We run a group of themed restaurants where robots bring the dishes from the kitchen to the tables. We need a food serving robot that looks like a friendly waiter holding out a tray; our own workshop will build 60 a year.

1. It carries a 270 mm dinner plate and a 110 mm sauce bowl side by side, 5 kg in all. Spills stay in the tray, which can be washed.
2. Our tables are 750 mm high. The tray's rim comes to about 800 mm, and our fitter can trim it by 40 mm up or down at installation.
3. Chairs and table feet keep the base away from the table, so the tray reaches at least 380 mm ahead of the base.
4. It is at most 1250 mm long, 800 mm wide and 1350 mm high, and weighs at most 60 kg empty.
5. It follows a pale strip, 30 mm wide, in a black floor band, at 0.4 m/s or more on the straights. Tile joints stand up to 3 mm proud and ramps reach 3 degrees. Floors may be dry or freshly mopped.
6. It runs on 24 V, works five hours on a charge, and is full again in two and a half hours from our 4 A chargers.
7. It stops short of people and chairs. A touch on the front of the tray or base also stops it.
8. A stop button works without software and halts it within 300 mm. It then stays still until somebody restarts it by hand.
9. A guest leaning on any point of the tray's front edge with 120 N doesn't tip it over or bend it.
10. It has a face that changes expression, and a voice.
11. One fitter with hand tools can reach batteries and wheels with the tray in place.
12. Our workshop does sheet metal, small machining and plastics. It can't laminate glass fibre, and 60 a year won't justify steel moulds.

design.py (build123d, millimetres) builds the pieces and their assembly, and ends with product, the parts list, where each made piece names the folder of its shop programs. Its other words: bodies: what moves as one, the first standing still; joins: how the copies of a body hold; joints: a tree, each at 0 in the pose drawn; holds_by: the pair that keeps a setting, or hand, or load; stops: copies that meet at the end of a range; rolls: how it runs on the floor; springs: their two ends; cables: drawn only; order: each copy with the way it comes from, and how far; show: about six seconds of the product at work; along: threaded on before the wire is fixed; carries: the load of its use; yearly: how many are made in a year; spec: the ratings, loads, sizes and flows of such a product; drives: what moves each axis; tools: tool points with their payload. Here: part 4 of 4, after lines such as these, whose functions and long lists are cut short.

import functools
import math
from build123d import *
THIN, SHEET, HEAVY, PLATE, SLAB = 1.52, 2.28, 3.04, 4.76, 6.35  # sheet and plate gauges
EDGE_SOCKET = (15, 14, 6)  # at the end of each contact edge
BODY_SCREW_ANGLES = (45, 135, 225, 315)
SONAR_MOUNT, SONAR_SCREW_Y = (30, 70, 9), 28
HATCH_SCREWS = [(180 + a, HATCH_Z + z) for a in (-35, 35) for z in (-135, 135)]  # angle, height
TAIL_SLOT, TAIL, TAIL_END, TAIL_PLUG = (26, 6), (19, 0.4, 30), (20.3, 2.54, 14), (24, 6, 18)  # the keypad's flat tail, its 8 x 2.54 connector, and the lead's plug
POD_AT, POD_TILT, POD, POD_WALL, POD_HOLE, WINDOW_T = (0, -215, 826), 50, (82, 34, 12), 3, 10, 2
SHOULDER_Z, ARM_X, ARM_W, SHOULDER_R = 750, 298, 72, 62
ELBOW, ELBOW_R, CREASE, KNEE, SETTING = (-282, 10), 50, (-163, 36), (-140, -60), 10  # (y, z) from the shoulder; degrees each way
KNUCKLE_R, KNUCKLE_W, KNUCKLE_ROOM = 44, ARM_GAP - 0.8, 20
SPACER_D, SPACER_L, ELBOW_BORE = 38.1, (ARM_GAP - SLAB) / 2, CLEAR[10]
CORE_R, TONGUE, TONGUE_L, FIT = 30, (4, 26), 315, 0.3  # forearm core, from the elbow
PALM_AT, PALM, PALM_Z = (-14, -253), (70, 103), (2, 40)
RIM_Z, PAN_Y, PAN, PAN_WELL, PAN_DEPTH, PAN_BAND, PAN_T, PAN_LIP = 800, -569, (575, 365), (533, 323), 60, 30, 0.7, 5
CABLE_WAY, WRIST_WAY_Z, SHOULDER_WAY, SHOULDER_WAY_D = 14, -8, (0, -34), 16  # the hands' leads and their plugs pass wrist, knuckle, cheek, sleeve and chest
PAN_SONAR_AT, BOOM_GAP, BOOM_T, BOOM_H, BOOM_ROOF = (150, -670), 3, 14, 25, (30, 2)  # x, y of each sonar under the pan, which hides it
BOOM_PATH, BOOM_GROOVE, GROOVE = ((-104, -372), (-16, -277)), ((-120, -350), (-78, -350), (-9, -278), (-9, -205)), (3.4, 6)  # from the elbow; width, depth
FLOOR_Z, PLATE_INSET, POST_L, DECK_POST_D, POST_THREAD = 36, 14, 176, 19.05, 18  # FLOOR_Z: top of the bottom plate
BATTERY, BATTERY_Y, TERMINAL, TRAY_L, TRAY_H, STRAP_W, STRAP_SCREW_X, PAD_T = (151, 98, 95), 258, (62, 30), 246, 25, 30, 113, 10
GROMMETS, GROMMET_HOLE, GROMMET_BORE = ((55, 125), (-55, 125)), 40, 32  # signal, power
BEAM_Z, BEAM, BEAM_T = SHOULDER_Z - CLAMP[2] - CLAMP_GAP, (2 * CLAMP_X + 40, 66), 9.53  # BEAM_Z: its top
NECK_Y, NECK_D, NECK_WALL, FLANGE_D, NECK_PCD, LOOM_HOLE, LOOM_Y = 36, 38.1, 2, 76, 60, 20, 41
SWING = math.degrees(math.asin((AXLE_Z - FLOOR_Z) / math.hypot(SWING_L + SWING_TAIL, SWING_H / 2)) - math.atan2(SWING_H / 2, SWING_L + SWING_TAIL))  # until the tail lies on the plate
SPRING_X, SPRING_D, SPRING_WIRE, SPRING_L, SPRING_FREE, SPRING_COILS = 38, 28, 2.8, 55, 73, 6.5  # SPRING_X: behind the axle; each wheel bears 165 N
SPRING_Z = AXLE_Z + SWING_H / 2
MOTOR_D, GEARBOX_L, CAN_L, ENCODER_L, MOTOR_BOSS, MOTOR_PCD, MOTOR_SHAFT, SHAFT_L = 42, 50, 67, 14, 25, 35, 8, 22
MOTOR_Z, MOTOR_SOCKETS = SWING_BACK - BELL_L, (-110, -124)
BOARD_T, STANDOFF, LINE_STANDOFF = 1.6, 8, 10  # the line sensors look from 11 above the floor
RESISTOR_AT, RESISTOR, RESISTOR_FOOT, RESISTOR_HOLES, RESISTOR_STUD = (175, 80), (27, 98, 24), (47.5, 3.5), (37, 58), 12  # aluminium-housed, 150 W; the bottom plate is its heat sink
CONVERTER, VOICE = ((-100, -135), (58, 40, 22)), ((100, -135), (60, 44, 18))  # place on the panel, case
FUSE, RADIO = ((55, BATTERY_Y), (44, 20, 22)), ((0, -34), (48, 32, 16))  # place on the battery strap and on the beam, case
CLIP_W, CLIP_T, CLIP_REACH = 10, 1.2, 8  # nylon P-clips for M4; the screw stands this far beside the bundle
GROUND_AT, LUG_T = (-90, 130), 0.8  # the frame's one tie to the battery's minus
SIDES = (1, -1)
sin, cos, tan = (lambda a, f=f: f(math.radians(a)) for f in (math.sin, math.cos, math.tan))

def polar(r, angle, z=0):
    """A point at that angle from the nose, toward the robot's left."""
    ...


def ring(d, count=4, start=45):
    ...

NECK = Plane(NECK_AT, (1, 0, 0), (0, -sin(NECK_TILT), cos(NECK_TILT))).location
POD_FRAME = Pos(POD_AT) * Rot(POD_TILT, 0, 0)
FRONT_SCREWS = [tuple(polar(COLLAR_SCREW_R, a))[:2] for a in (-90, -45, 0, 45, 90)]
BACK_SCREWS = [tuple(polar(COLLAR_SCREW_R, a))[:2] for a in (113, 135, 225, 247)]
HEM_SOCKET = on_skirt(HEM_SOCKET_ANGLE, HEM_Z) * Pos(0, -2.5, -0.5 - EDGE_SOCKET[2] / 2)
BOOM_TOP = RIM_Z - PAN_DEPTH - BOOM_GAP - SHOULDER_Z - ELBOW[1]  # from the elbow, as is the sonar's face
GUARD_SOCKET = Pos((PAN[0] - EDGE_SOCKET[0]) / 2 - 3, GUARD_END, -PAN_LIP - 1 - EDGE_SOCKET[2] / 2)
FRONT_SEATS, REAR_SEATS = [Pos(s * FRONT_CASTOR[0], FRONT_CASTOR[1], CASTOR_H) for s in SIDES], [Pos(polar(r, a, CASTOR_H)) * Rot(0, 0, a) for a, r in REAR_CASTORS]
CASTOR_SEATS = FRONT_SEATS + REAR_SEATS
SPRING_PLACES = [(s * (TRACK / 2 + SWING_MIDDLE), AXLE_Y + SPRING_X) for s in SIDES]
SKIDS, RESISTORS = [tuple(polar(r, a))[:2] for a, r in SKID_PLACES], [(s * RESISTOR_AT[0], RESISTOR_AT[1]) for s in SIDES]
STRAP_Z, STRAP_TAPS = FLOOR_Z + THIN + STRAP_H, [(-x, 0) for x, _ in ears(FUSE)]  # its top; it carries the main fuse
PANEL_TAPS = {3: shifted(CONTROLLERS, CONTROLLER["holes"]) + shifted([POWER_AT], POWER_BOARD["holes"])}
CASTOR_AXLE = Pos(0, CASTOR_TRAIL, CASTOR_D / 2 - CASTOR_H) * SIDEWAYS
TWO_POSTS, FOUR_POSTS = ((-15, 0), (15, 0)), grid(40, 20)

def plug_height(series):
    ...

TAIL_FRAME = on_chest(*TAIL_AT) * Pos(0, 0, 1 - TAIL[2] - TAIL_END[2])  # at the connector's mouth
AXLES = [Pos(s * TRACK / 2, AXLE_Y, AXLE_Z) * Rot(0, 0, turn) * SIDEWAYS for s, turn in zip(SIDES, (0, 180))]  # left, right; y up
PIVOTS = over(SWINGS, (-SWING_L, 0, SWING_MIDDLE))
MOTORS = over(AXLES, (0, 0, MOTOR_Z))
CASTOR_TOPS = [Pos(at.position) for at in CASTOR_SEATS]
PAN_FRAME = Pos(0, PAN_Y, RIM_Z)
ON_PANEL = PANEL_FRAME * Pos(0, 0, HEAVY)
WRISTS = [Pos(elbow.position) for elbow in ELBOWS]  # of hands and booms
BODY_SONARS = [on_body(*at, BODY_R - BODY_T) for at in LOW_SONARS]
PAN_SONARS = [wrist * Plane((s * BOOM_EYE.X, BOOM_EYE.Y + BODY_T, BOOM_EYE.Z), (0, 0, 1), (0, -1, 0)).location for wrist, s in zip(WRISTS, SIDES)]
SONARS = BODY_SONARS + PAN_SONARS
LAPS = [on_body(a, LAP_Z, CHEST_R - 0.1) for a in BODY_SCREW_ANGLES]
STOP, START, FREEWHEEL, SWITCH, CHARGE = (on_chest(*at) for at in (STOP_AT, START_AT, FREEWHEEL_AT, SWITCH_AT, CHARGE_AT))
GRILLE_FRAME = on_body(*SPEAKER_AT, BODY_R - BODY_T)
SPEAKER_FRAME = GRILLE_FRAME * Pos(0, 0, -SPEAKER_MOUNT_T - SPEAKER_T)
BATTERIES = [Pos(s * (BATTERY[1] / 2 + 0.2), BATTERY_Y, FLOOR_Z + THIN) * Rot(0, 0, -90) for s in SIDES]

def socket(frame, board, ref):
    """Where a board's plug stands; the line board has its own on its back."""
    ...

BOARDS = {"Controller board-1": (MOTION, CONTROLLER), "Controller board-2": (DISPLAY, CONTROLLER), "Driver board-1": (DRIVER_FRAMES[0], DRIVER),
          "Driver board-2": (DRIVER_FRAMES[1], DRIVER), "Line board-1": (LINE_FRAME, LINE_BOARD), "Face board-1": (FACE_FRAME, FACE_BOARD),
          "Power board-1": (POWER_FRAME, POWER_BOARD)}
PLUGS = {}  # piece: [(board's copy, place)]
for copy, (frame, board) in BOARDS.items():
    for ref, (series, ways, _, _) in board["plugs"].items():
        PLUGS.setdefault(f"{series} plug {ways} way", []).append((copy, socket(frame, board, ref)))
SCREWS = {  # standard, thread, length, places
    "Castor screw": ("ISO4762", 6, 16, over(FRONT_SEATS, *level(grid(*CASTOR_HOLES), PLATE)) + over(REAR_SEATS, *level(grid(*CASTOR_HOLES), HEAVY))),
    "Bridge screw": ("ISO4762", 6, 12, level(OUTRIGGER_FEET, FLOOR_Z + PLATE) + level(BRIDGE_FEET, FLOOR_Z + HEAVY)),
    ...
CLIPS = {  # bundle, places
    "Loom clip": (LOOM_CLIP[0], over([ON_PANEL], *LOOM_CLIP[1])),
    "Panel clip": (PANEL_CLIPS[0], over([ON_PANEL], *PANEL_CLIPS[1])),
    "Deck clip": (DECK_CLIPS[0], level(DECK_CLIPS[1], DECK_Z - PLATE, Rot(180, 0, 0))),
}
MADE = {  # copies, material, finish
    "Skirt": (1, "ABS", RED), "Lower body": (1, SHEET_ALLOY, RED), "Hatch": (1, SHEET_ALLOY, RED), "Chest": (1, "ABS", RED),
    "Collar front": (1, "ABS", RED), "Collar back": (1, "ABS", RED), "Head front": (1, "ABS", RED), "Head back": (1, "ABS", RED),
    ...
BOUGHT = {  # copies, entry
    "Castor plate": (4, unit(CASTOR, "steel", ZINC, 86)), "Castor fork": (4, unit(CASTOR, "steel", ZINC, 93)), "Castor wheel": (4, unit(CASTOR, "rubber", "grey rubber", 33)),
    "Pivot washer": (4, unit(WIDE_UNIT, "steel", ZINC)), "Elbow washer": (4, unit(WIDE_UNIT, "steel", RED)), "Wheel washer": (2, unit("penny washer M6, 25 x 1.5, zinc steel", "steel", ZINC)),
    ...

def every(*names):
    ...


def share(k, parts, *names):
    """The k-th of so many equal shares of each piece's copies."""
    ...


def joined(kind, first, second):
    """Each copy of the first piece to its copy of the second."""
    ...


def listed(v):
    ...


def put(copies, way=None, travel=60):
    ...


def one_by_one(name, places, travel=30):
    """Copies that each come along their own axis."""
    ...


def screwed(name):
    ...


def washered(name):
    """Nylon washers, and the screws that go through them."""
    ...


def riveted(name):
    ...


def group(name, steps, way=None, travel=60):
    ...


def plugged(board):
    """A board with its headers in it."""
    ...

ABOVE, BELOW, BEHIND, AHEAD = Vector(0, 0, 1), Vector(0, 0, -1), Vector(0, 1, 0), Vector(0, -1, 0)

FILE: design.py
NECK_UP, POD_UP = Plane(NECK).z_dir, Plane(POD_FRAME).z_dir
HANDS = ("left", "right")


def castor_nut_ways(k):
    """Each nut comes from an open side of its outrigger or bridge."""
    seat = Plane(CASTOR_SEATS[k])
    return [seat.x_dir * i if k < len(FRONT_SEATS) else seat.y_dir * j for i in SIDES for j in SIDES]


def drive_steps(k):
    out, own, side = Vector(SIDES[k], 0, 0), functools.partial(share, k, 2), HANDS[k]
    axle = [put(own("Axle")), *[put([f"Bearing outer ring-{n}", f"Bearing inner ring-{n}"], way, 55) for n, way in ((2 * k + 1, out), (2 * k + 2, -out))]]
    motor = [put(own("Gearbox", "Motor", "Motor shaft")), put(own("Motor bell"), out), put(own("Motor screw"), out)]
    return [put(own("Swing arm")), put(own("Pivot bush")[0], out, 20), put(own("Pivot bush")[1], -out, 20), *group(f"{side} axle", axle, -out, 75), put(own("Bearing cap"), -out, 25),
            put(own("Coupling axle hub", "Coupling spider", "Coupling motor hub"), -out, 30), put(own("Axle set screw"), ABOVE, 25),
            *group(f"{side} motor", motor, -out), put(own("Bell screw"), -out, 55), put(own("Motor set screw"), ABOVE, 35),
            *[put(shim, out, 45) for shim in own("Wheel shim")], put(own("Wheel key"), ABOVE, 20), put(own("Wheel hub", "Tyre"), out, 45), put(own("Wheel washer"), out, 20), put(own("Wheel screw"), out, 25),
            put(own("Pivot sleeve"), out, 45), put(own("Pivot washer")[1], -out, 20), put(own("Pivot block"), -out, 20), put(own("Pivot washer")[0], out, 20), put(own("Pivot bolt"), out, 70)]


def arm_steps(k):
    out, own, side = Vector(SIDES[k], 0, 0), functools.partial(share, k, 2), HANDS[k].title()
    inner = [put(f"{side} inner cheek-1"), put(own("Arm cable bush"), -out, 20), put(own("Shoulder hub", "Arm post"), out), put(own("Inner cheek screw"), -out, 25),
             put(own("Elbow boss")[0], -out, 20), put(own("Elbow washer")[0], -out, 20), put(own("Elbow bolt"), -out, 110)]
    forearm = [put(own("Knuckle")), put(own("Forearm core"), BEHIND, 380), put(own("Elbow spacer")[0], (1, 0, 0), 40), put(own("Elbow spacer")[1], (-1, 0, 0), 40)]
    return [*group(f"{side} upper arm", inner, out, 90), put(own("Hub bolt"), ABOVE), screwed("Hub set screw")[k],
            put(own("Arm cover"), out, 80), *group(f"{side} forearm", forearm, out, 100),
            put(f"{side} outer cheek-1", out, 30), put(own("Outer cheek screw"), out, 25), put(own("Elbow boss")[1], out, 25), put(own("Elbow washer")[1], out, 20), put(own("Elbow nut"), out, 25),
            *group(f"{side} hand", [put(f"{side} hand-1"), put(own("Boom insert"), BELOW, 15)], AHEAD, 260), put(own("Pan spacer"), -out, 40),
            *sonar_steps(len(BODY_SONARS) + k, f"{side} sonar boom-1", BELOW), put(own("Boom screw"), BELOW, 25)]


def sonar_steps(k, mount, way):
    out, own = Plane(SONARS[k]).z_dir, functools.partial(share, k, len(SONARS))
    return group(f"sonar {k + 1}", [put(mount), put(own("Sonar board", "Sonar transducer", "Sonar mesh"), -out, 25), put(own("Sonar screw"), -out, 15)], way, 30)


WELDMENT = [put("Spine foot-1"), put("Spine-1", ABOVE), put("Shell stay-1", ABOVE, 110), put("Shoulder beam-1", ABOVE), put("Neck tube-1", ABOVE), put("Neck flange-1", ABOVE)]
SPINE_STEPS = [*WELDMENT, *riveted("Stay rivet nut"), *riveted("Spine rivet nut"), put(every("Clamp pin"), ABOVE, 20), put("Radio receiver-1", ABOVE, 30), put(every("Radio screw"), ABOVE, 20)]
DECK_STEPS = [put("Deck-1"), put(every("Grommet"), ABOVE, 15), *group("spine", SPINE_STEPS, ABOVE), put(every("Foot bolt"), ABOVE), put(every("Foot nut"), BELOW, 25),
              put(every("Body bracket"), ABOVE), *riveted("Body rivet nut"), put(every("Body bracket screw"), ABOVE), put(every("Body bracket nut"), BELOW, 20),
              put(every("Deck clip"), BELOW, 20), put(every("Deck module screw"), BELOW, 20), put(every("Deck module nut"), ABOVE, 20)]
ON_THE_PANEL = len(PANEL_TAPS[3])  # so many of the boards' standoffs and screws
PANEL_STEPS = [put("Board panel-1"), put(every("Board standoff")[:ON_THE_PANEL], BEHIND, 20), put(every("Converter", "Voice module", "Loom clip", "Panel clip"), BEHIND),
               put(every("Panel module screw"), BEHIND, 20), put(every("Panel module nut"), AHEAD, 20),
               *group("motion controller", plugged("Controller board-1"), BEHIND), *group("display controller", plugged("Controller board-2"), BEHIND),
               *group("power board", plugged("Power board-1"), BEHIND), put(every("Board screw")[:ON_THE_PANEL], BEHIND, 20)]
BODY_STEPS = [put("Lower body-1"), *[put(copy, -polar(1, a), 20) for copy, (a, _) in zip(every("Nut plate"), HATCH_SCREWS)],
              *[step for k, at in enumerate(BODY_SONARS) for step in sonar_steps(k, f"Sonar mount-{k + 1}", -Plane(at).z_dir)],
              *[put(every(name), -Plane(GRILLE_FRAME).z_dir, 70) for name in ("Speaker mount", "Loudspeaker", "Speaker screw")]]
CONTROL_STEPS = [put(every(*names), Plane(at).z_dir * side, 50) for at, side, *names in (
    (TAIL_FRAME, 1, "Keypad"), (TAIL_FRAME, -1, "Keypad plug"), (FREEWHEEL, 1, "Freewheel button"), (FREEWHEEL, -1, "Freewheel button nut"),
    (STOP, 1, "Stop button", "Stop mushroom"), (STOP, -1, "Stop button nut"), (STOP, -1, "Stop contacts"), (START, 1, "Start button"), (START, -1, "Start button nut"),
    (SWITCH, -1, "Main switch"), (SWITCH, 1, "Switch nut"), (CHARGE, -1, "Charge socket"), (CHARGE, 1, "Socket nut"))]
CHEST_STEPS = [put("Chest-1"), put("Chest ring-1", -NECK_UP, 30), put("Shoulder sleeve-1", (1, 0, 0), 20), put("Shoulder sleeve-2", (-1, 0, 0), 20),
               *[put(copy, -polar(1, a), 20) for copy, a in zip(every("Lap pad"), BODY_SCREW_ANGLES)],
               *group("pod", [put("Display window-1"), put("Table display-1", -POD_UP, 20), put("Display pod-1", -POD_UP, 20)], POD_UP, 20), *CONTROL_STEPS]
FRAME_STEPS = [put("Head frame-1"), put("Head post-1", BEHIND), put("Head screw-1", AHEAD, 20), put(every("Face standoff"), AHEAD, 20),
               *group("face", [*plugged("Face board-1"), put(every("Eye matrix", "Eye LEDs"), AHEAD, 20)], AHEAD), put(every("Mask standoff"), AHEAD, 20),
               *group("mask", [put("Face mask-1"), put(every("Eye bezel"), AHEAD, 20)], AHEAD), put(every("Mask screw"), AHEAD, 20)]
HEAD_STEPS = [put("Head front-1"), put("Visor-1", BEHIND, 160), *[step for n in (1, 2, 3) for step in group(f"lug {n}", [put(f"Head lug-{n}"), put(f"Lug insert-{n}", BEHIND, 15)], BEHIND)],
              *group("head frame", FRAME_STEPS, BEHIND, 130), put(every("Lug screw"), BEHIND, 20)]
# Service: the hatch is a plain cover, and no lead goes to it. Behind it lie the branch fuses, the panel's boards and all plugs to chest and arms; the XT60 plug takes the boards off the battery.
# The clamp screws face up: with collar and head off, a straight driver reaches them through the neck's opening, while the pan is propped at the height that it is set to.
# With the hatch off and its own six screws out, the skirt slides up the body and rests on the hatch's two upper screws; it bares batteries, main fuse, drivers and wheels.
# The hem strip is unplugged under the lifted hem. A wheel comes off with one screw.
# The liner lifts out for washing, and the pan slides out forward after its four screws and the edge guard's plug; the sonars stay on the hands.
# The head's back and the outer cheeks come off from outside, the line board from below.
ORDER = [
    put("Bottom plate-1"), put(every("Line standoff"), BELOW, 20), *group("line sensor", plugged("Line board-1"), BELOW, 25), put("Sensor hood-1", BELOW, 20), put(every("Hood screw"), BELOW, 25),
    put(every("Anti tip skid"), BELOW, 20), put(every("Skid screw"), ABOVE, 25), put("Ballast plate-1", BELOW, 40), put(every("Ballast screw"), ABOVE, 20), put(every("Brake resistor"), ABOVE), put(every("Resistor screw"), ABOVE, 30),
    *[step for k, holder in enumerate(every("Castor outrigger", "Castor bridge")) for step in group(f"castor {k + 1}", [
        put(holder), put(share(k, 4, "Castor plate", "Castor fork", "Castor wheel"), BELOW, 90), put(share(k, 4, "Castor screw"), ABOVE, 20),
        *[{"put": [copy], "path": [[0, 0, -13], listed(out * 60)]} for copy, out in zip(share(k, 4, "Castor nut"), castor_nut_ways(k))]], ABOVE, 110)],
    put(every("Bridge screw"), ABOVE, 20), put(every("Skirt bracket"), ABOVE), *riveted("Skirt rivet nut"), put(every("Skirt bracket screw"), ABOVE, 20), put(every("Board standoff")[ON_THE_PANEL:], ABOVE, 20),
    *group("left driver", plugged("Driver board-1"), ABOVE), *group("right driver", plugged("Driver board-2"), ABOVE), put(every("Board screw")[ON_THE_PANEL:], ABOVE, 20),
    put("Battery tray-1", ABOVE), put(every("Battery"), ABOVE, 120), put(every("Terminal boot"), ABOVE, 20),
    *group("strap", [put("Battery strap-1"), put("Battery pad-1", BELOW, 110), put("Fuse holder-1", ABOVE, 30), put(every("Fuse screw"), ABOVE, 30)], ABOVE, 120), put(every("Strap screw"), ABOVE, 20),
    put("Ground lug-1", ABOVE, 20), put("Ground screw-1", ABOVE, 20),
    *group("left drive", drive_steps(0), ABOVE, 180), *group("right drive", drive_steps(1), ABOVE, 180), put(every("Block screw"), BELOW, 30),
    put(every("Spring post"), ABOVE, 80), put(every("Spring post screw"), BELOW, 20), put(every("Wheel spring"), ABOVE, 70), put(every("Spring seat"), ABOVE, 50), put(every("Spring seat screw"), ABOVE, 20),
    put(every("Deck post"), ABOVE), put(every("Post screw"), BELOW, 30), *group("deck", DECK_STEPS, ABOVE), put(every("Deck screw"), ABOVE, 30),
    *group("panel", PANEL_STEPS, BEHIND), put(every("Panel screw"), BEHIND, 20), put("Beam cable bush-1", BELOW, 20), put("Neck cable bush-1", ABOVE, 20),
    put(every("Clamp half"), ABOVE),
    *group("body", BODY_STEPS, ABOVE, 760), *screwed("Body screw"), *group("skirt", [put("Skirt-1"), {"put": ["Hem strip-1"], "path": [[0, -12, 0], [0, 0, -40]]}], ABOVE, 950), *washered("Skirt"),
    *group("chest", CHEST_STEPS, ABOVE, 320), *one_by_one("Lap washer", LAPS, 10), *screwed("Lap screw"),
    *group("shoulder tube", [put("Shoulder tube-1"), put(every("Stop pin"), ABOVE, 40)], (1, 0, 0), 620),
    put(every("Clamp cap"), ABOVE, 220), put(every("Clamp screw"), ABOVE, 240),  # through the neck's opening
    *arm_steps(0), *arm_steps(1), *group("pan", [put("Pan-1"), put("Edge guard-1", BELOW, 70)], AHEAD, 300),
    *[{"put": [copy], "path": [listed(Plane(at).z_dir * 45), [0, 0, 60]]} for name in ("Pan washer", "Pan screw") for copy, at in zip(every(name), SCREWS["Pan screw"][-1])], put("Liner-1", ABOVE, 80),
    put(every("Front collar standoff", "Back collar standoff"), NECK_UP, 20), *group("head", HEAD_STEPS, ABOVE, 120), put(every("Neck screw"), ABOVE, 20),
    {"put": ["Head back-1"], "path": [[0, 12, 0], [0, 186, 234]]}, put("Head washer-1", BEHIND, 20), put("Head screw-2", BEHIND, 20),
    put("Collar front-1", NECK_UP.cross(Vector(1, 0, 0)) * -1, 260), put("Collar back-1", NECK_UP.cross(Vector(1, 0, 0)), 200),
    *[{"put": [copy], "path": [listed(NECK_UP * 12), listed(Vector(p) * 0.8 + Vector(0, 0, 30))]} for name in ("Collar washer", "Collar screw") for copy, p in zip(every(name), FRONT_SCREWS + BACK_SCREWS)],
    put("Hatch-1", BEHIND, 40), *screwed("Hatch screw"), put(every("Dinner plate", "Sauce bowl"), ABOVE, 80),
]


def lead(d, colour, *points):
    """A cable along straight runs with bends of 3.2 diameters; a point that isn't on the base is (body, point)."""
    bodies, at = zip(*[(p[0], Vector(p[1])) if isinstance(p, tuple) and isinstance(p[0], str) else ("base", Vector(p)) for p in points])
    ways = [(b - a).normalized() for a, b in zip(at, at[1:])]
    through = [[bodies[0], at[0], ways[0]]]
    for body, p, before, after in zip(bodies[1:], at[1:], ways, ways[1:]):
        back = 3.2 * d * tan(before.get_angle(after) / 2)
        through += [[body, p - before * back, before], [body, p + after * back, after]] if back > 0.1 else [[body, p, after]]
    return {"d": d, "finish": f"{colour} rubber", "through": [[body, listed(p), listed(way)] for body, p, way in through + [[bodies[-1], at[-1], ways[-1]]]]}


def rising(p, z):
    return [Vector(p), Vector(Vector(p).X, Vector(p).Y, z)]


def over_to(a, z, b):
    """Up from one terminal, across at that height, and down to the other."""
    return rising(a, z) + rising(b, z)[::-1]


def top(module, post, on=Pos(0, 0, STRAP_Z)):
    return (on * Pos(module[0]) * Pos(*post, module[1][2] + 5)).position


def plug(board, ref, x=0):
    frame, layout = BOARDS[board]
    return (socket(frame, layout, ref) * Pos(x, 0, plug_height(layout["plugs"][ref][0]))).position


def out_to(p, y, z):
    """From a terminal on the panel rearward to y, then to that height."""
    return [p, *rising((p.X, y, p.Z), z)]


def via(grommet, k, count, start, end):
    """The k-th of so many ways through a grommet, between two heights."""
    x, y = GROMMETS[grommet]
    u, v = ring(GROMMET_BORE - 12, count, 20)[k]
    return [Vector(x + u, y + v, start), Vector(x + u, y + v, end)]


def clipped(name, k, spot):
    """Through a clip, at that spot of its bundle: upward on the panel, forward under the deck."""
    d, places = CLIPS[name]
    return [(places[k] * Pos(spot[0], y, d / 2 + CLIP_T + spot[1])).position for y in (-16, 16)]


def into(at, spot, straight=35):
    """Into a part from behind."""
    return [(at * Pos(spot) * Pos(0, 0, z)).position for z in (-straight, 0)]


def to_chest(p, y, k, *way):
    """From a plug on the panel, through the k-th spot of the loom's clip, and on."""
    low, high = clipped("Loom clip", 0, LOOM[k])
    rise = [] if p.Z > 480 else [Vector(low.X, y, 470)]
    return [p, Vector(p.X, y, p.Z), *rise, low, high, *way]


def to_sonar(k, ref, spot, y, z):
    low, high = clipped("Panel clip", 1, ring(6.8, len(BODY_SONARS), 180)[spot])
    back = into(SONARS[k], (0, 0, -SONAR_MOUNT[2] - BOARD_T - plug_height("XH")), 25)
    return [*out_to(plug(MOTION_BOARD, ref), y, 402), high, (low.X, low.Y, z), (180, low.Y, z), (180, -110, z), *rising(back[0], z)[::-1], back[1]]


def from_hand(k, rise, spot, *start):
    """From points under a hand through wrist, knuckle and upper arm, into the chest below the shoulder tube, and down through that spot of the arms' clip."""
    s, (_, drop) = SIDES[k], SHOULDER_WAY
    at = lambda body, x, y, z: (body, (WRISTS[k] * Pos(s * x, y, z + rise)).position)
    beside, under, shoulder = -(SLAB + KNUCKLE_ROOM) / 4, -(SPACER_D / 2 + CORE_R + 1) / 2, (-ELBOW[0], drop - ELBOW[1])
    low, high = clipped("Panel clip", 2, ring(5, 3, 90)[spot])
    return [*[("tray", p) for p in start], at("tray", 0, -192, WRIST_WAY_Z), at("tray", 0, -48, WRIST_WAY_Z), at("tray", beside, -28, under), at("tray", beside, 20, under),
            at("arms", beside, 90, under), at("arms", 0, 170, under), at("arms", 0, 235, shoulder[1]), at("arms", 0, *shoulder), at("arms", -ARM_W / 2, *shoulder),
            at("base", -100, *shoulder), (s * 105, 50 + 2 * rise, 625), high + Vector(0, 0, 22), high, low]


def from_pan_sonar(k, ref):
    back = into(PAN_SONARS[k], (0, 0, -SONAR_MOUNT[2] - BOARD_T - plug_height("XH")), 15.9)[::-1]
    groove = [(WRISTS[k] * Pos(SIDES[k] * x, y, BOOM_TOP - BOOM_T + GROOVE[1] / 2)).position for x, y in BOOM_GROOVE]
    return [*from_hand(k, -2, k + 1, *back, *groove), *out_to(plug(MOTION_BOARD, ref), 66 + 8 * k, 510)[::-1]]


def from_edge_guard():
    mouth, turn = into(PAN_FRAME * GUARD_SOCKET * Rot(90, 0, 0), (0, 0, 0), 14)[::-1]
    under = [(WRISTS[0] * Pos(2, y, PALM_Z[0] - 3)).position for y in (-310, -215)]
    return [*from_hand(0, 2, 0, mouth, *rising(turn, under[0].Z), *under), (100, 84, 510), *out_to(power("J10"), 84, 400)[::-1]]


def from_hem_strip():
    mouth = (HEM_SOCKET * Pos(0, EDGE_SOCKET[1])).position
    return [*rising(mouth, 60), (255, 40, 195), *clipped("Deck clip", 1, (0, 0))[::-1], (150, 100, 192), *via(0, 5, 6, 192, 250), *out_to(power("J11"), 94, 300)[::-1]]


def to_resistor(k, end):
    """From the driver's plug to one terminal of its brake resistor."""
    x, y = RESISTORS[k]
    tip = Vector(x, y + end * (RESISTOR[1] / 2 + RESISTOR_STUD), FLOOR_Z + RESISTOR[2] / 2)
    z, turn = 82 + 5 * k, tip + Vector(0, 9 * end, 0)
    return [*rising(plug(f"Driver board-{k + 1}", "J4", -2 * end * SIDES[k]), z), (SIDES[k] * 105, turn.Y, z), (SIDES[k] * 150, turn.Y, turn.Z), turn, tip]


def motor_socket(k, n):
    return f"{HANDS[k]} carrier", (MOTORS[k] * Pos(0, MOTOR_D / 2 + 6, MOTOR_SOCKETS[n])).position


def across_panel(a, y, b):
    return [a, Vector(a.X, y, a.Z), Vector(b.X, y, b.Z), b]


MOTION_BOARD, DISPLAY_BOARD = "Controller board-1", "Controller board-2"
cell = lambda k, sign, x=0: (BATTERIES[k] * Pos(TERMINAL[0] + x, sign * TERMINAL[1], BATTERY[2] + 6)).position
converter = lambda k: top(CONVERTER, FOUR_POSTS[k], ON_PANEL)
power = functools.partial(plug, "Power board-1")
FACE_PLUG, RADIO_POST = plug("Face board-1", "J1"), top(RADIO, TWO_POSTS[0], Pos(0, 0, BEAM_Z))
CONTACTS = -47  # the back of the stop button's contact blocks
LOOM = [*ring(14, 6, 0), (0, 0)]  # seven leads in the loom's clip

# Supply rails
#   Battery, 24 V: two 12 Ah blocks in series, each tab under a boot. The 15 A fuse stands on their strap, 110 of lead from the plus tab, and feeds J1 of the power board; the minus is tied to the frame.
#   The charge socket (29.2 V, 4 A) hangs on J3, behind a 7.5 A fuse.
#   Switched, 24 V 10 A: the main switch on J2 feeds the stop relay and the control fuse.
#   Drive, 24 V 9 A: stop relay, soft-start transistor, then a 5 A fuse each to J6 and J7, and J1 of the driver. Each motor takes 2.8 A from J2 of its driver, whose bridge limits it to 4.5 A.
#   Control, 24 V 3 A: from the control fuse to the stop loop on J4 and the converter on J5.
#   Logic, 5 V 5 A: converter to J1 of each controller; sensors, encoders, displays, voice and radio take it from their plugs.
# Stop loop, 60 mA: control fuse, first contact of the stop button, start button with the stop relay's own holding contact across it, second contact, then RELEASE.
#   RELEASE feeds the stop relay's coil, whose return the motion controller, the charger's pilot and the contact edges can open, and the coil of a relay on each driver.
#   So a stop cuts the rail and, apart from that, takes each motor off its bridge and lays it on 15 ohm: 1.3 A at full speed, and 2.3 N m by the motor's rating but 4 by the resistors' heat. Only the start button ends a stop.
#   The motion controller reads RELEASE and the rail, clears its command at each stop, and won't run if the rail stays up. At a table the bridges hold by shorting the motors; there is no fan.
# Contact edges, 5 V: the pan's edge guard on J10 and the hem strip on J11 of the power board, in series. One conductor of each carries the gate of the stop relay's transistor, the other its source:
#   a touch, a broken core or a pulled plug drops the relay as the button does, without the controller.
# Brake loop, to 3.2 A: motor, the driver's relay, its J4 and the 150 W resistor, then by two cores of the driver's supply lead and J9 of the power board through one NC contact of the freewheel button.
#   While that button is held, a stopped or flat robot is pushed against its gears only. Pushed without it, each resistor takes 25 W at 0.47 m/s and 114 W at 1 m/s; 150 W each would ask a push of 260 N.
#   At each switching on, the motion controller creeps, drops the relays and reads both encoders; it won't run if a wheel coasts.
# Motion controller: J2 line board, J3 and J4 drivers, J5 and J6 encoders, J7 to J9 low sonars, J13 and J14 the sonars under the pan, J10 link, J11 the power board's J8.
#   It halts when a sonar finds anything within 650 of the pan's rim, on a ramp of 0.3 m/s2, and stands at least 200 short of it. A stop by the button gives 1.0 to 2.1; with 5 kg in the pan the tail stays down to 2.2.
#   The pan's sonars stand 82 behind the rim and move with it, so no face of the robot looks back at them; 650 ahead of the rim a lobe of 15 degrees each way covers z 530 to 920. Bends are taken at 0.15 m/s.
# Display controller: J2 keypad, J3 face board, J4 radio, J5 table display, J6 voice module with its loudspeaker, J10 link.
#   The link's lead crosses pins 3 and 4, so that each controller's transmitter feeds the other's receiver.
# Grey leads and the motors' leads have several cores in one sheath; only the ground lead has its lug drawn
CABLES = [
    lead(3, "red", *over_to(cell(0, -1), 162, cell(1, 1))),
    lead(3, "red", *over_to(cell(0, 1), 182, top(FUSE, TWO_POSTS[1]))),
    lead(3, "red", *rising(top(FUSE, TWO_POSTS[0]), 190), (-60, 225, 206), *clipped("Deck clip", 0, (2, 0)), (-60, 155, 190), *via(1, 1, 4, 190, 300), (-71.6, 110, 329), power("J1", 3.6)),
    lead(3, "black", *rising(cell(1, -1, -2), 165), (-64, 230, 185), (-64, 230, 206), *clipped("Deck clip", 0, (-2, 0)), (-66, 155, 190), *via(1, 2, 4, 190, 300), (-64.4, 85, 329), power("J1", -3.6)),
    lead(3, "green", *over_to((GROUND_AT[0], GROUND_AT[1] + 15, FLOOR_Z + 5), 162, cell(1, -1, 2))),
    *[lead(2, "white", *to_resistor(k, end)) for k in range(2) for end in SIDES],
    *[lead(6, "grey", *out_to(power(ref), 80, high), *via(1, way, 4, high, low), *rising(plug(f"Driver board-{k + 1}", "J1"), low)[::-1])
      for k, (ref, way, high, low) in enumerate((("J6", 0, 262, 150), ("J7", 3, 252, 135)))],
    *[lead(5, "black", *rising(plug(f"Driver board-{k + 1}", "J2"), 135), (motor_socket(k, 0)[0], rising(motor_socket(k, 0)[1], 135)[1]), motor_socket(k, 0)) for k in range(2)],
    *[lead(2, colour, *across_panel(power("J5", x), y, converter(n))) for colour, x, y, n in (("red", -1.5, 68, 0), ("black", 1.5, 74, 1))],
    lead(3, "grey", *across_panel(converter(2), 88, plug(MOTION_BOARD, "J1"))),
    lead(3, "grey", *across_panel(converter(3), 140, plug(DISPLAY_BOARD, "J1"))),
    lead(4, "grey", *across_panel(power("J8"), 64, plug(MOTION_BOARD, "J11"))),
    *[lead(3, "red", *to_chest(power("J2", x), y, k, (-52 - x, 120, 650), *into(SWITCH, (1.6 * x, 3.2 * x, -23.25)))) for x, y, k in ((2.5, 94, 0), (-2.5, 102, 4))],
    lead(5, "grey", *to_chest(power("J3"), 112, 2, (-35, 130, 635), *into(CHARGE, (0, 0, -11.5)))),
    lead(4, "grey", *to_chest(power("J4"), 78, 3, (-18, 105, 660), *into(STOP, (5, -14, CONTACTS)))),
    *[lead(2, "yellow", *into(START, (4 * s, 0, -33), straight)[::-1], *into(STOP, (5 * s, 14, CONTACTS), straight - 14)) for s, straight in ((1, 42), (-1, 32))],
    lead(4, "grey", *to_chest(plug(DISPLAY_BOARD, "J2"), 76, 5, (-30, 100, 660), *into(TAIL_FRAME, (0, 0, -TAIL_PLUG[2] / 2)))),
    lead(4, "grey", *to_chest(power("J9"), 86, 6, (-5, 110, 650), *into(FREEWHEEL, (4, 2.5, -33)))),
    lead(4, "grey", *to_chest(plug(DISPLAY_BOARD, "J3"), 96, 1, (-36, 95, 590), (0, 85, 630), (0, 85, 665), (0, LOOM_Y, 698), (0, LOOM_Y, 760), (0, NECK_Y, 900), (0, NECK_Y, 975),
                              (22, NECK_Y, 1015), (22, NECK_Y, 1065), (0, 10, FACE_PLUG.Z), FACE_PLUG)),
    lead(4, "grey", *out_to(plug(MOTION_BOARD, "J2"), 104, 274), *via(0, 4, 6, 274, 186), *rising(plug("Line board-1", "J1"), 186)[::-1]),
    *[lead(4, "grey", *out_to(plug(MOTION_BOARD, ref), 100, high), *via(0, way, 6, high, low), *rising(plug(f"Driver board-{k + 1}", "J3"), low)[::-1])
      for k, (ref, way, high, low) in enumerate((("J3", 3, 265, 178), ("J4", 2, 238, 171)))],

    *[lead(3.5, "grey", *out_to(plug(MOTION_BOARD, ref), 112, high), *via(0, way, 6, high, low), rising(motor_socket(k, 1)[1], low)[1], motor_socket(k, 1))
      for k, (ref, way, high, low) in enumerate((("J5", 1, 278, 158), ("J6", 0, 284, 165)))],
    *[lead(3, "grey", *to_sonar(k, *way)) for k, way in enumerate((("J8", 1, 74, 316), ("J7", 0, 62, 311), ("J9", 2, 66, 299)))],
    *[lead(3, "grey", *from_pan_sonar(k, ref)) for k, ref in enumerate(("J13", "J14"))],
    lead(3, "grey", *from_edge_guard()),
    lead(3, "grey", *from_hem_strip()),
    lead(3, "grey", *across_panel(plug(MOTION_BOARD, "J10"), 122, plug(DISPLAY_BOARD, "J10"))),
    lead(4, "grey", *out_to(plug(DISPLAY_BOARD, "J4"), 64, 520), *clipped("Panel clip", 0, (2.5, 0)), (-75, -10, 620), (-60, -20, 670), (RADIO_POST.X, -80, 700), (RADIO_POST.X, -80, 775), *rising(RADIO_POST, 775)[::-1]),
    lead(3, "grey", *across_panel(plug(DISPLAY_BOARD, "J5"), 62, clipped("Panel clip", 0, (-2.5, 0))[0] + Vector(0, 0, -60))[:3], *clipped("Panel clip", 0, (-2.5, 0)), (-60, -20, 605), (0, -150, 625), *into(POD_FRAME, (0, 0, POD[2] - 7), 60)),
    lead(4, "grey", *across_panel(plug(DISPLAY_BOARD, "J6"), 106, top(VOICE, TWO_POSTS[0], ON_PANEL))),
    *[lead(2, colour, *out_to(top(VOICE, (TWO_POSTS[1][0] + x, 0), ON_PANEL), 84 + x, 400), *into(SPEAKER_FRAME, (0, -x, -33), 25)) for colour, x in (("red", 3), ("black", -3))],
]

product = {
    "name": "Track-following waiter robot",
    "yearly": 60,
    "pieces": {**{name: {"folder": name.lower().replace(" ", "_"), "material": material, "finish": finish} for name, (_, material, finish) in MADE.items()},
               **{name: entry for name, (_, entry) in BOUGHT.items()}},
    "bodies": {
        "base": ["Bottom plate-1"],
        **{f"{side} carrier": share(k, 2, "Swing arm", "Pivot bush", "Bearing outer ring", "Bearing cap", "Motor bell", "Bell screw", "Gearbox", "Motor", "Motor screw") for k, side in enumerate(HANDS)},
        **{f"{side} wheel": share(k, 2, "Axle", "Bearing inner ring", "Wheel key", "Wheel shim", "Wheel washer", "Wheel screw", "Wheel hub", "Tyre", "Coupling axle hub", "Coupling spider",
                                  "Coupling motor hub", "Axle set screw", "Motor set screw", "Motor shaft") for k, side in enumerate(HANDS)},
        **{f"castor {part} {n}": [f"Castor {part}-{n}"] for part in ("fork", "wheel") for n in range(1, 5)},
        "arms": every("Shoulder tube", "Stop pin", "Shoulder hub", "Hub bolt", "Hub set screw", "Left inner cheek", "Left outer cheek", "Right inner cheek", "Right outer cheek", "Arm post", "Arm cover",
                      "Inner cheek screw", "Outer cheek screw", "Elbow bolt", "Elbow boss", "Elbow washer", "Elbow nut", "Elbow spacer", "Arm cable bush"),
        "tray": every("Forearm core", "Knuckle", "Left hand", "Right hand", "Pan spacer", "Pan", "Pan washer", "Pan screw", "Edge guard", "Liner", "Dinner plate", "Sauce bowl",
                      "Left sonar boom", "Right sonar boom", "Boom insert", "Boom screw")
        + [copy for k in range(len(BODY_SONARS), len(SONARS)) for copy in share(k, len(SONARS), "Sonar board", "Sonar transducer", "Sonar mesh", "Sonar screw")],
    },
    "joins": [
        *[[f"{a}-1", f"{b}-1", "weld"] for a, b in (("Spine", "Spine foot"), ("Shell stay", "Spine"), ("Shoulder beam", "Spine"), ("Neck tube", "Shoulder beam"), ("Neck flange", "Neck tube"))],
        *[join for a, b in (("Head lug", "Head front"), ("Visor", "Head front"), ("Shoulder sleeve", "Chest"), ("Display pod", "Chest"), ("Display window", "Display pod"),
                            ("Table display", "Display window"), ("Chest ring", "Chest"), ("Nut plate", "Lower body"), ("Sonar mount", "Lower body"), ("Eye bezel", "Face mask"),
                            ("Keypad", "Chest"), ("Speaker mount", "Lower body"), ("Battery pad", "Battery strap"), ("Lap pad", "Chest"), ("Hem strip", "Skirt")) for join in joined("glue", a, b)],
        *[join for a, b in (("Pivot bush", "Swing arm"), ("Bearing inner ring", "Axle"), ("Stop pin", "Shoulder tube"), ("Clamp pin", "Shoulder beam"), ("Terminal boot", "Battery"))
          for join in joined("press", a, b)],
        *joined("glue", "Eye LEDs", "Eye matrix"),  # potted in their case by its maker
        *joined("press", "Lug insert", "Head lug"), *[[copy, f"{side.title()} hand-1", "press"] for k, side in enumerate(HANDS) for copy in share(k, 2, "Boom insert")],  # knurled inserts, melted in
        *[join for a, b in (("Skirt rivet nut", "Skirt bracket"), ("Body rivet nut", "Body bracket"), ("Stay rivet nut", "Shell stay"), ("Spine rivet nut", "Spine")) for join in joined("stake", a, b)],
        *[join for a, b in (("Beam cable bush", "Shoulder beam"), ("Neck cable bush", "Neck flange")) for join in joined("snap", a, b)],
        *[[f"Arm cable bush-{n}", f"{side.title()} inner cheek-1", "snap"] for n, side in enumerate(HANDS, 1)],
        *joined("snap", "Grommet", "Deck"), *joined("snap", "Edge guard", "Pan"), *joined("solder", "Eye matrix", "Face board"),
        *[[copy, board, "solder"] for name, places in PLUGS.items() for copy, (board, _) in zip(every(name), places)],  # only the header is soldered; its plug pulls out
        *joined("rests", "Liner", "Pan"), *joined("rests", "Dinner plate", "Liner"), *joined("rests", "Sauce bowl", "Liner"),
    ],
    "joints": [
        *[joint for side, pivot, at in zip(HANDS, PIVOTS, AXLES) for joint in (
            {"name": f"{side} spring", "type": "hinge", "on": "base", "moves": f"{side} carrier", "at": listed(pivot.position), "axis": [1, 0, 0], "range": [-SWING, SWING]},
            {"name": f"{side} wheel", "type": "hinge", "on": f"{side} carrier", "moves": f"{side} wheel", "at": listed(at.position), "axis": [1, 0, 0]})],
        *[joint for n, at in enumerate(CASTOR_TOPS, 1) for joint in (
            {"name": f"castor swivel {n}", "type": "hinge", "on": "base", "moves": f"castor fork {n}", "at": listed(at.position), "axis": [0, 0, 1]},
            {"name": f"castor wheel {n}", "type": "hinge", "on": f"castor fork {n}", "moves": f"castor wheel {n}", "at": listed((at * CASTOR_AXLE).position), "axis": [1, 0, 0]})],
        # Both are set by hand. At a friction of 0.15 the two clamps hold 210 N m against 60, and the four spacers 206 N m against 25; holds_by names one pair of each
        {"name": "shoulders", "type": "hinge", "on": "base", "moves": "arms", "at": [0, 0, SHOULDER_Z], "axis": [1, 0, 0], "range": [-SETTING, SETTING], "holds_by": ["Clamp cap-1", "Shoulder tube-1"]},
        {"name": "elbows", "type": "hinge", "on": "arms", "moves": "tray", "at": [0, ELBOW[0], SHOULDER_Z + ELBOW[1]], "axis": [1, 0, 0], "range": [-SETTING, SETTING],
         "holds_by": ["Elbow spacer-1", "Forearm core-1"]},
    ],
    "stops": [
        *[{"joint": f"{side} spring", "at": at, "between": [f"Swing arm-{n}", stop]} for n, side in enumerate(HANDS, 1) for at, stop in ((-SWING, "Bottom plate-1"), (SWING, f"Spring seat-{n}"))],
        *[{"joint": joint, "at": s * SETTING, "between": pair} for joint, pair in (("shoulders", ["Stop pin-1", "Clamp cap-1"]), ("elbows", ["Forearm core-1", "Arm post-3"])) for s in SIDES],
    ],
    "springs": [{"copy": f"Wheel spring-{k + 1}", "from": ["base", [*p, SPRING_Z + SPRING_L]], "to": [f"{HANDS[k]} carrier", [*p, SPRING_Z]]} for k, p in enumerate(SPRING_PLACES)],
    "drives": [{"joint": f"{side} wheel", "by": [f"Gearbox-{k + 1}", f"Motor shaft-{k + 1}"], "rated": 4, "peak": 8, "speed": 360} for k, side in enumerate(HANDS)],
    "rolls": {"along": [0, -1, 0], "wheels": [*[[f"{side} wheel", f"Tyre-{k + 1}"] for k, side in enumerate(HANDS)], *[[f"castor wheel {n}", f"Castor wheel-{n}"] for n in range(1, 5)]]},
    "tools": [{"on": "Pan-1", "at": [0, PAN_Y, RIM_Z - PAN_DEPTH], "payload_kg": 5}],
    "carries": [{"on": ["Pan-1"], "newtons": 50}],
    "cables": CABLES,
    "order": ORDER,
    "show": [{"light": True, "seconds": 0.4}, {"move": {"shoulders": -8, "elbows": 8}, "seconds": 0.8}, {"move": {"shoulders": 6, "elbows": -6}, "seconds": 1},
             {"move": {"shoulders": 0, "elbows": 0}, "seconds": 0.6}, {"move": {"roll": 700}, "seconds": 2}, {"move": {"roll": 0}, "seconds": 2}],
    "spec": {"grams": 54500, "volts": 24, "run_hours": 5},
}
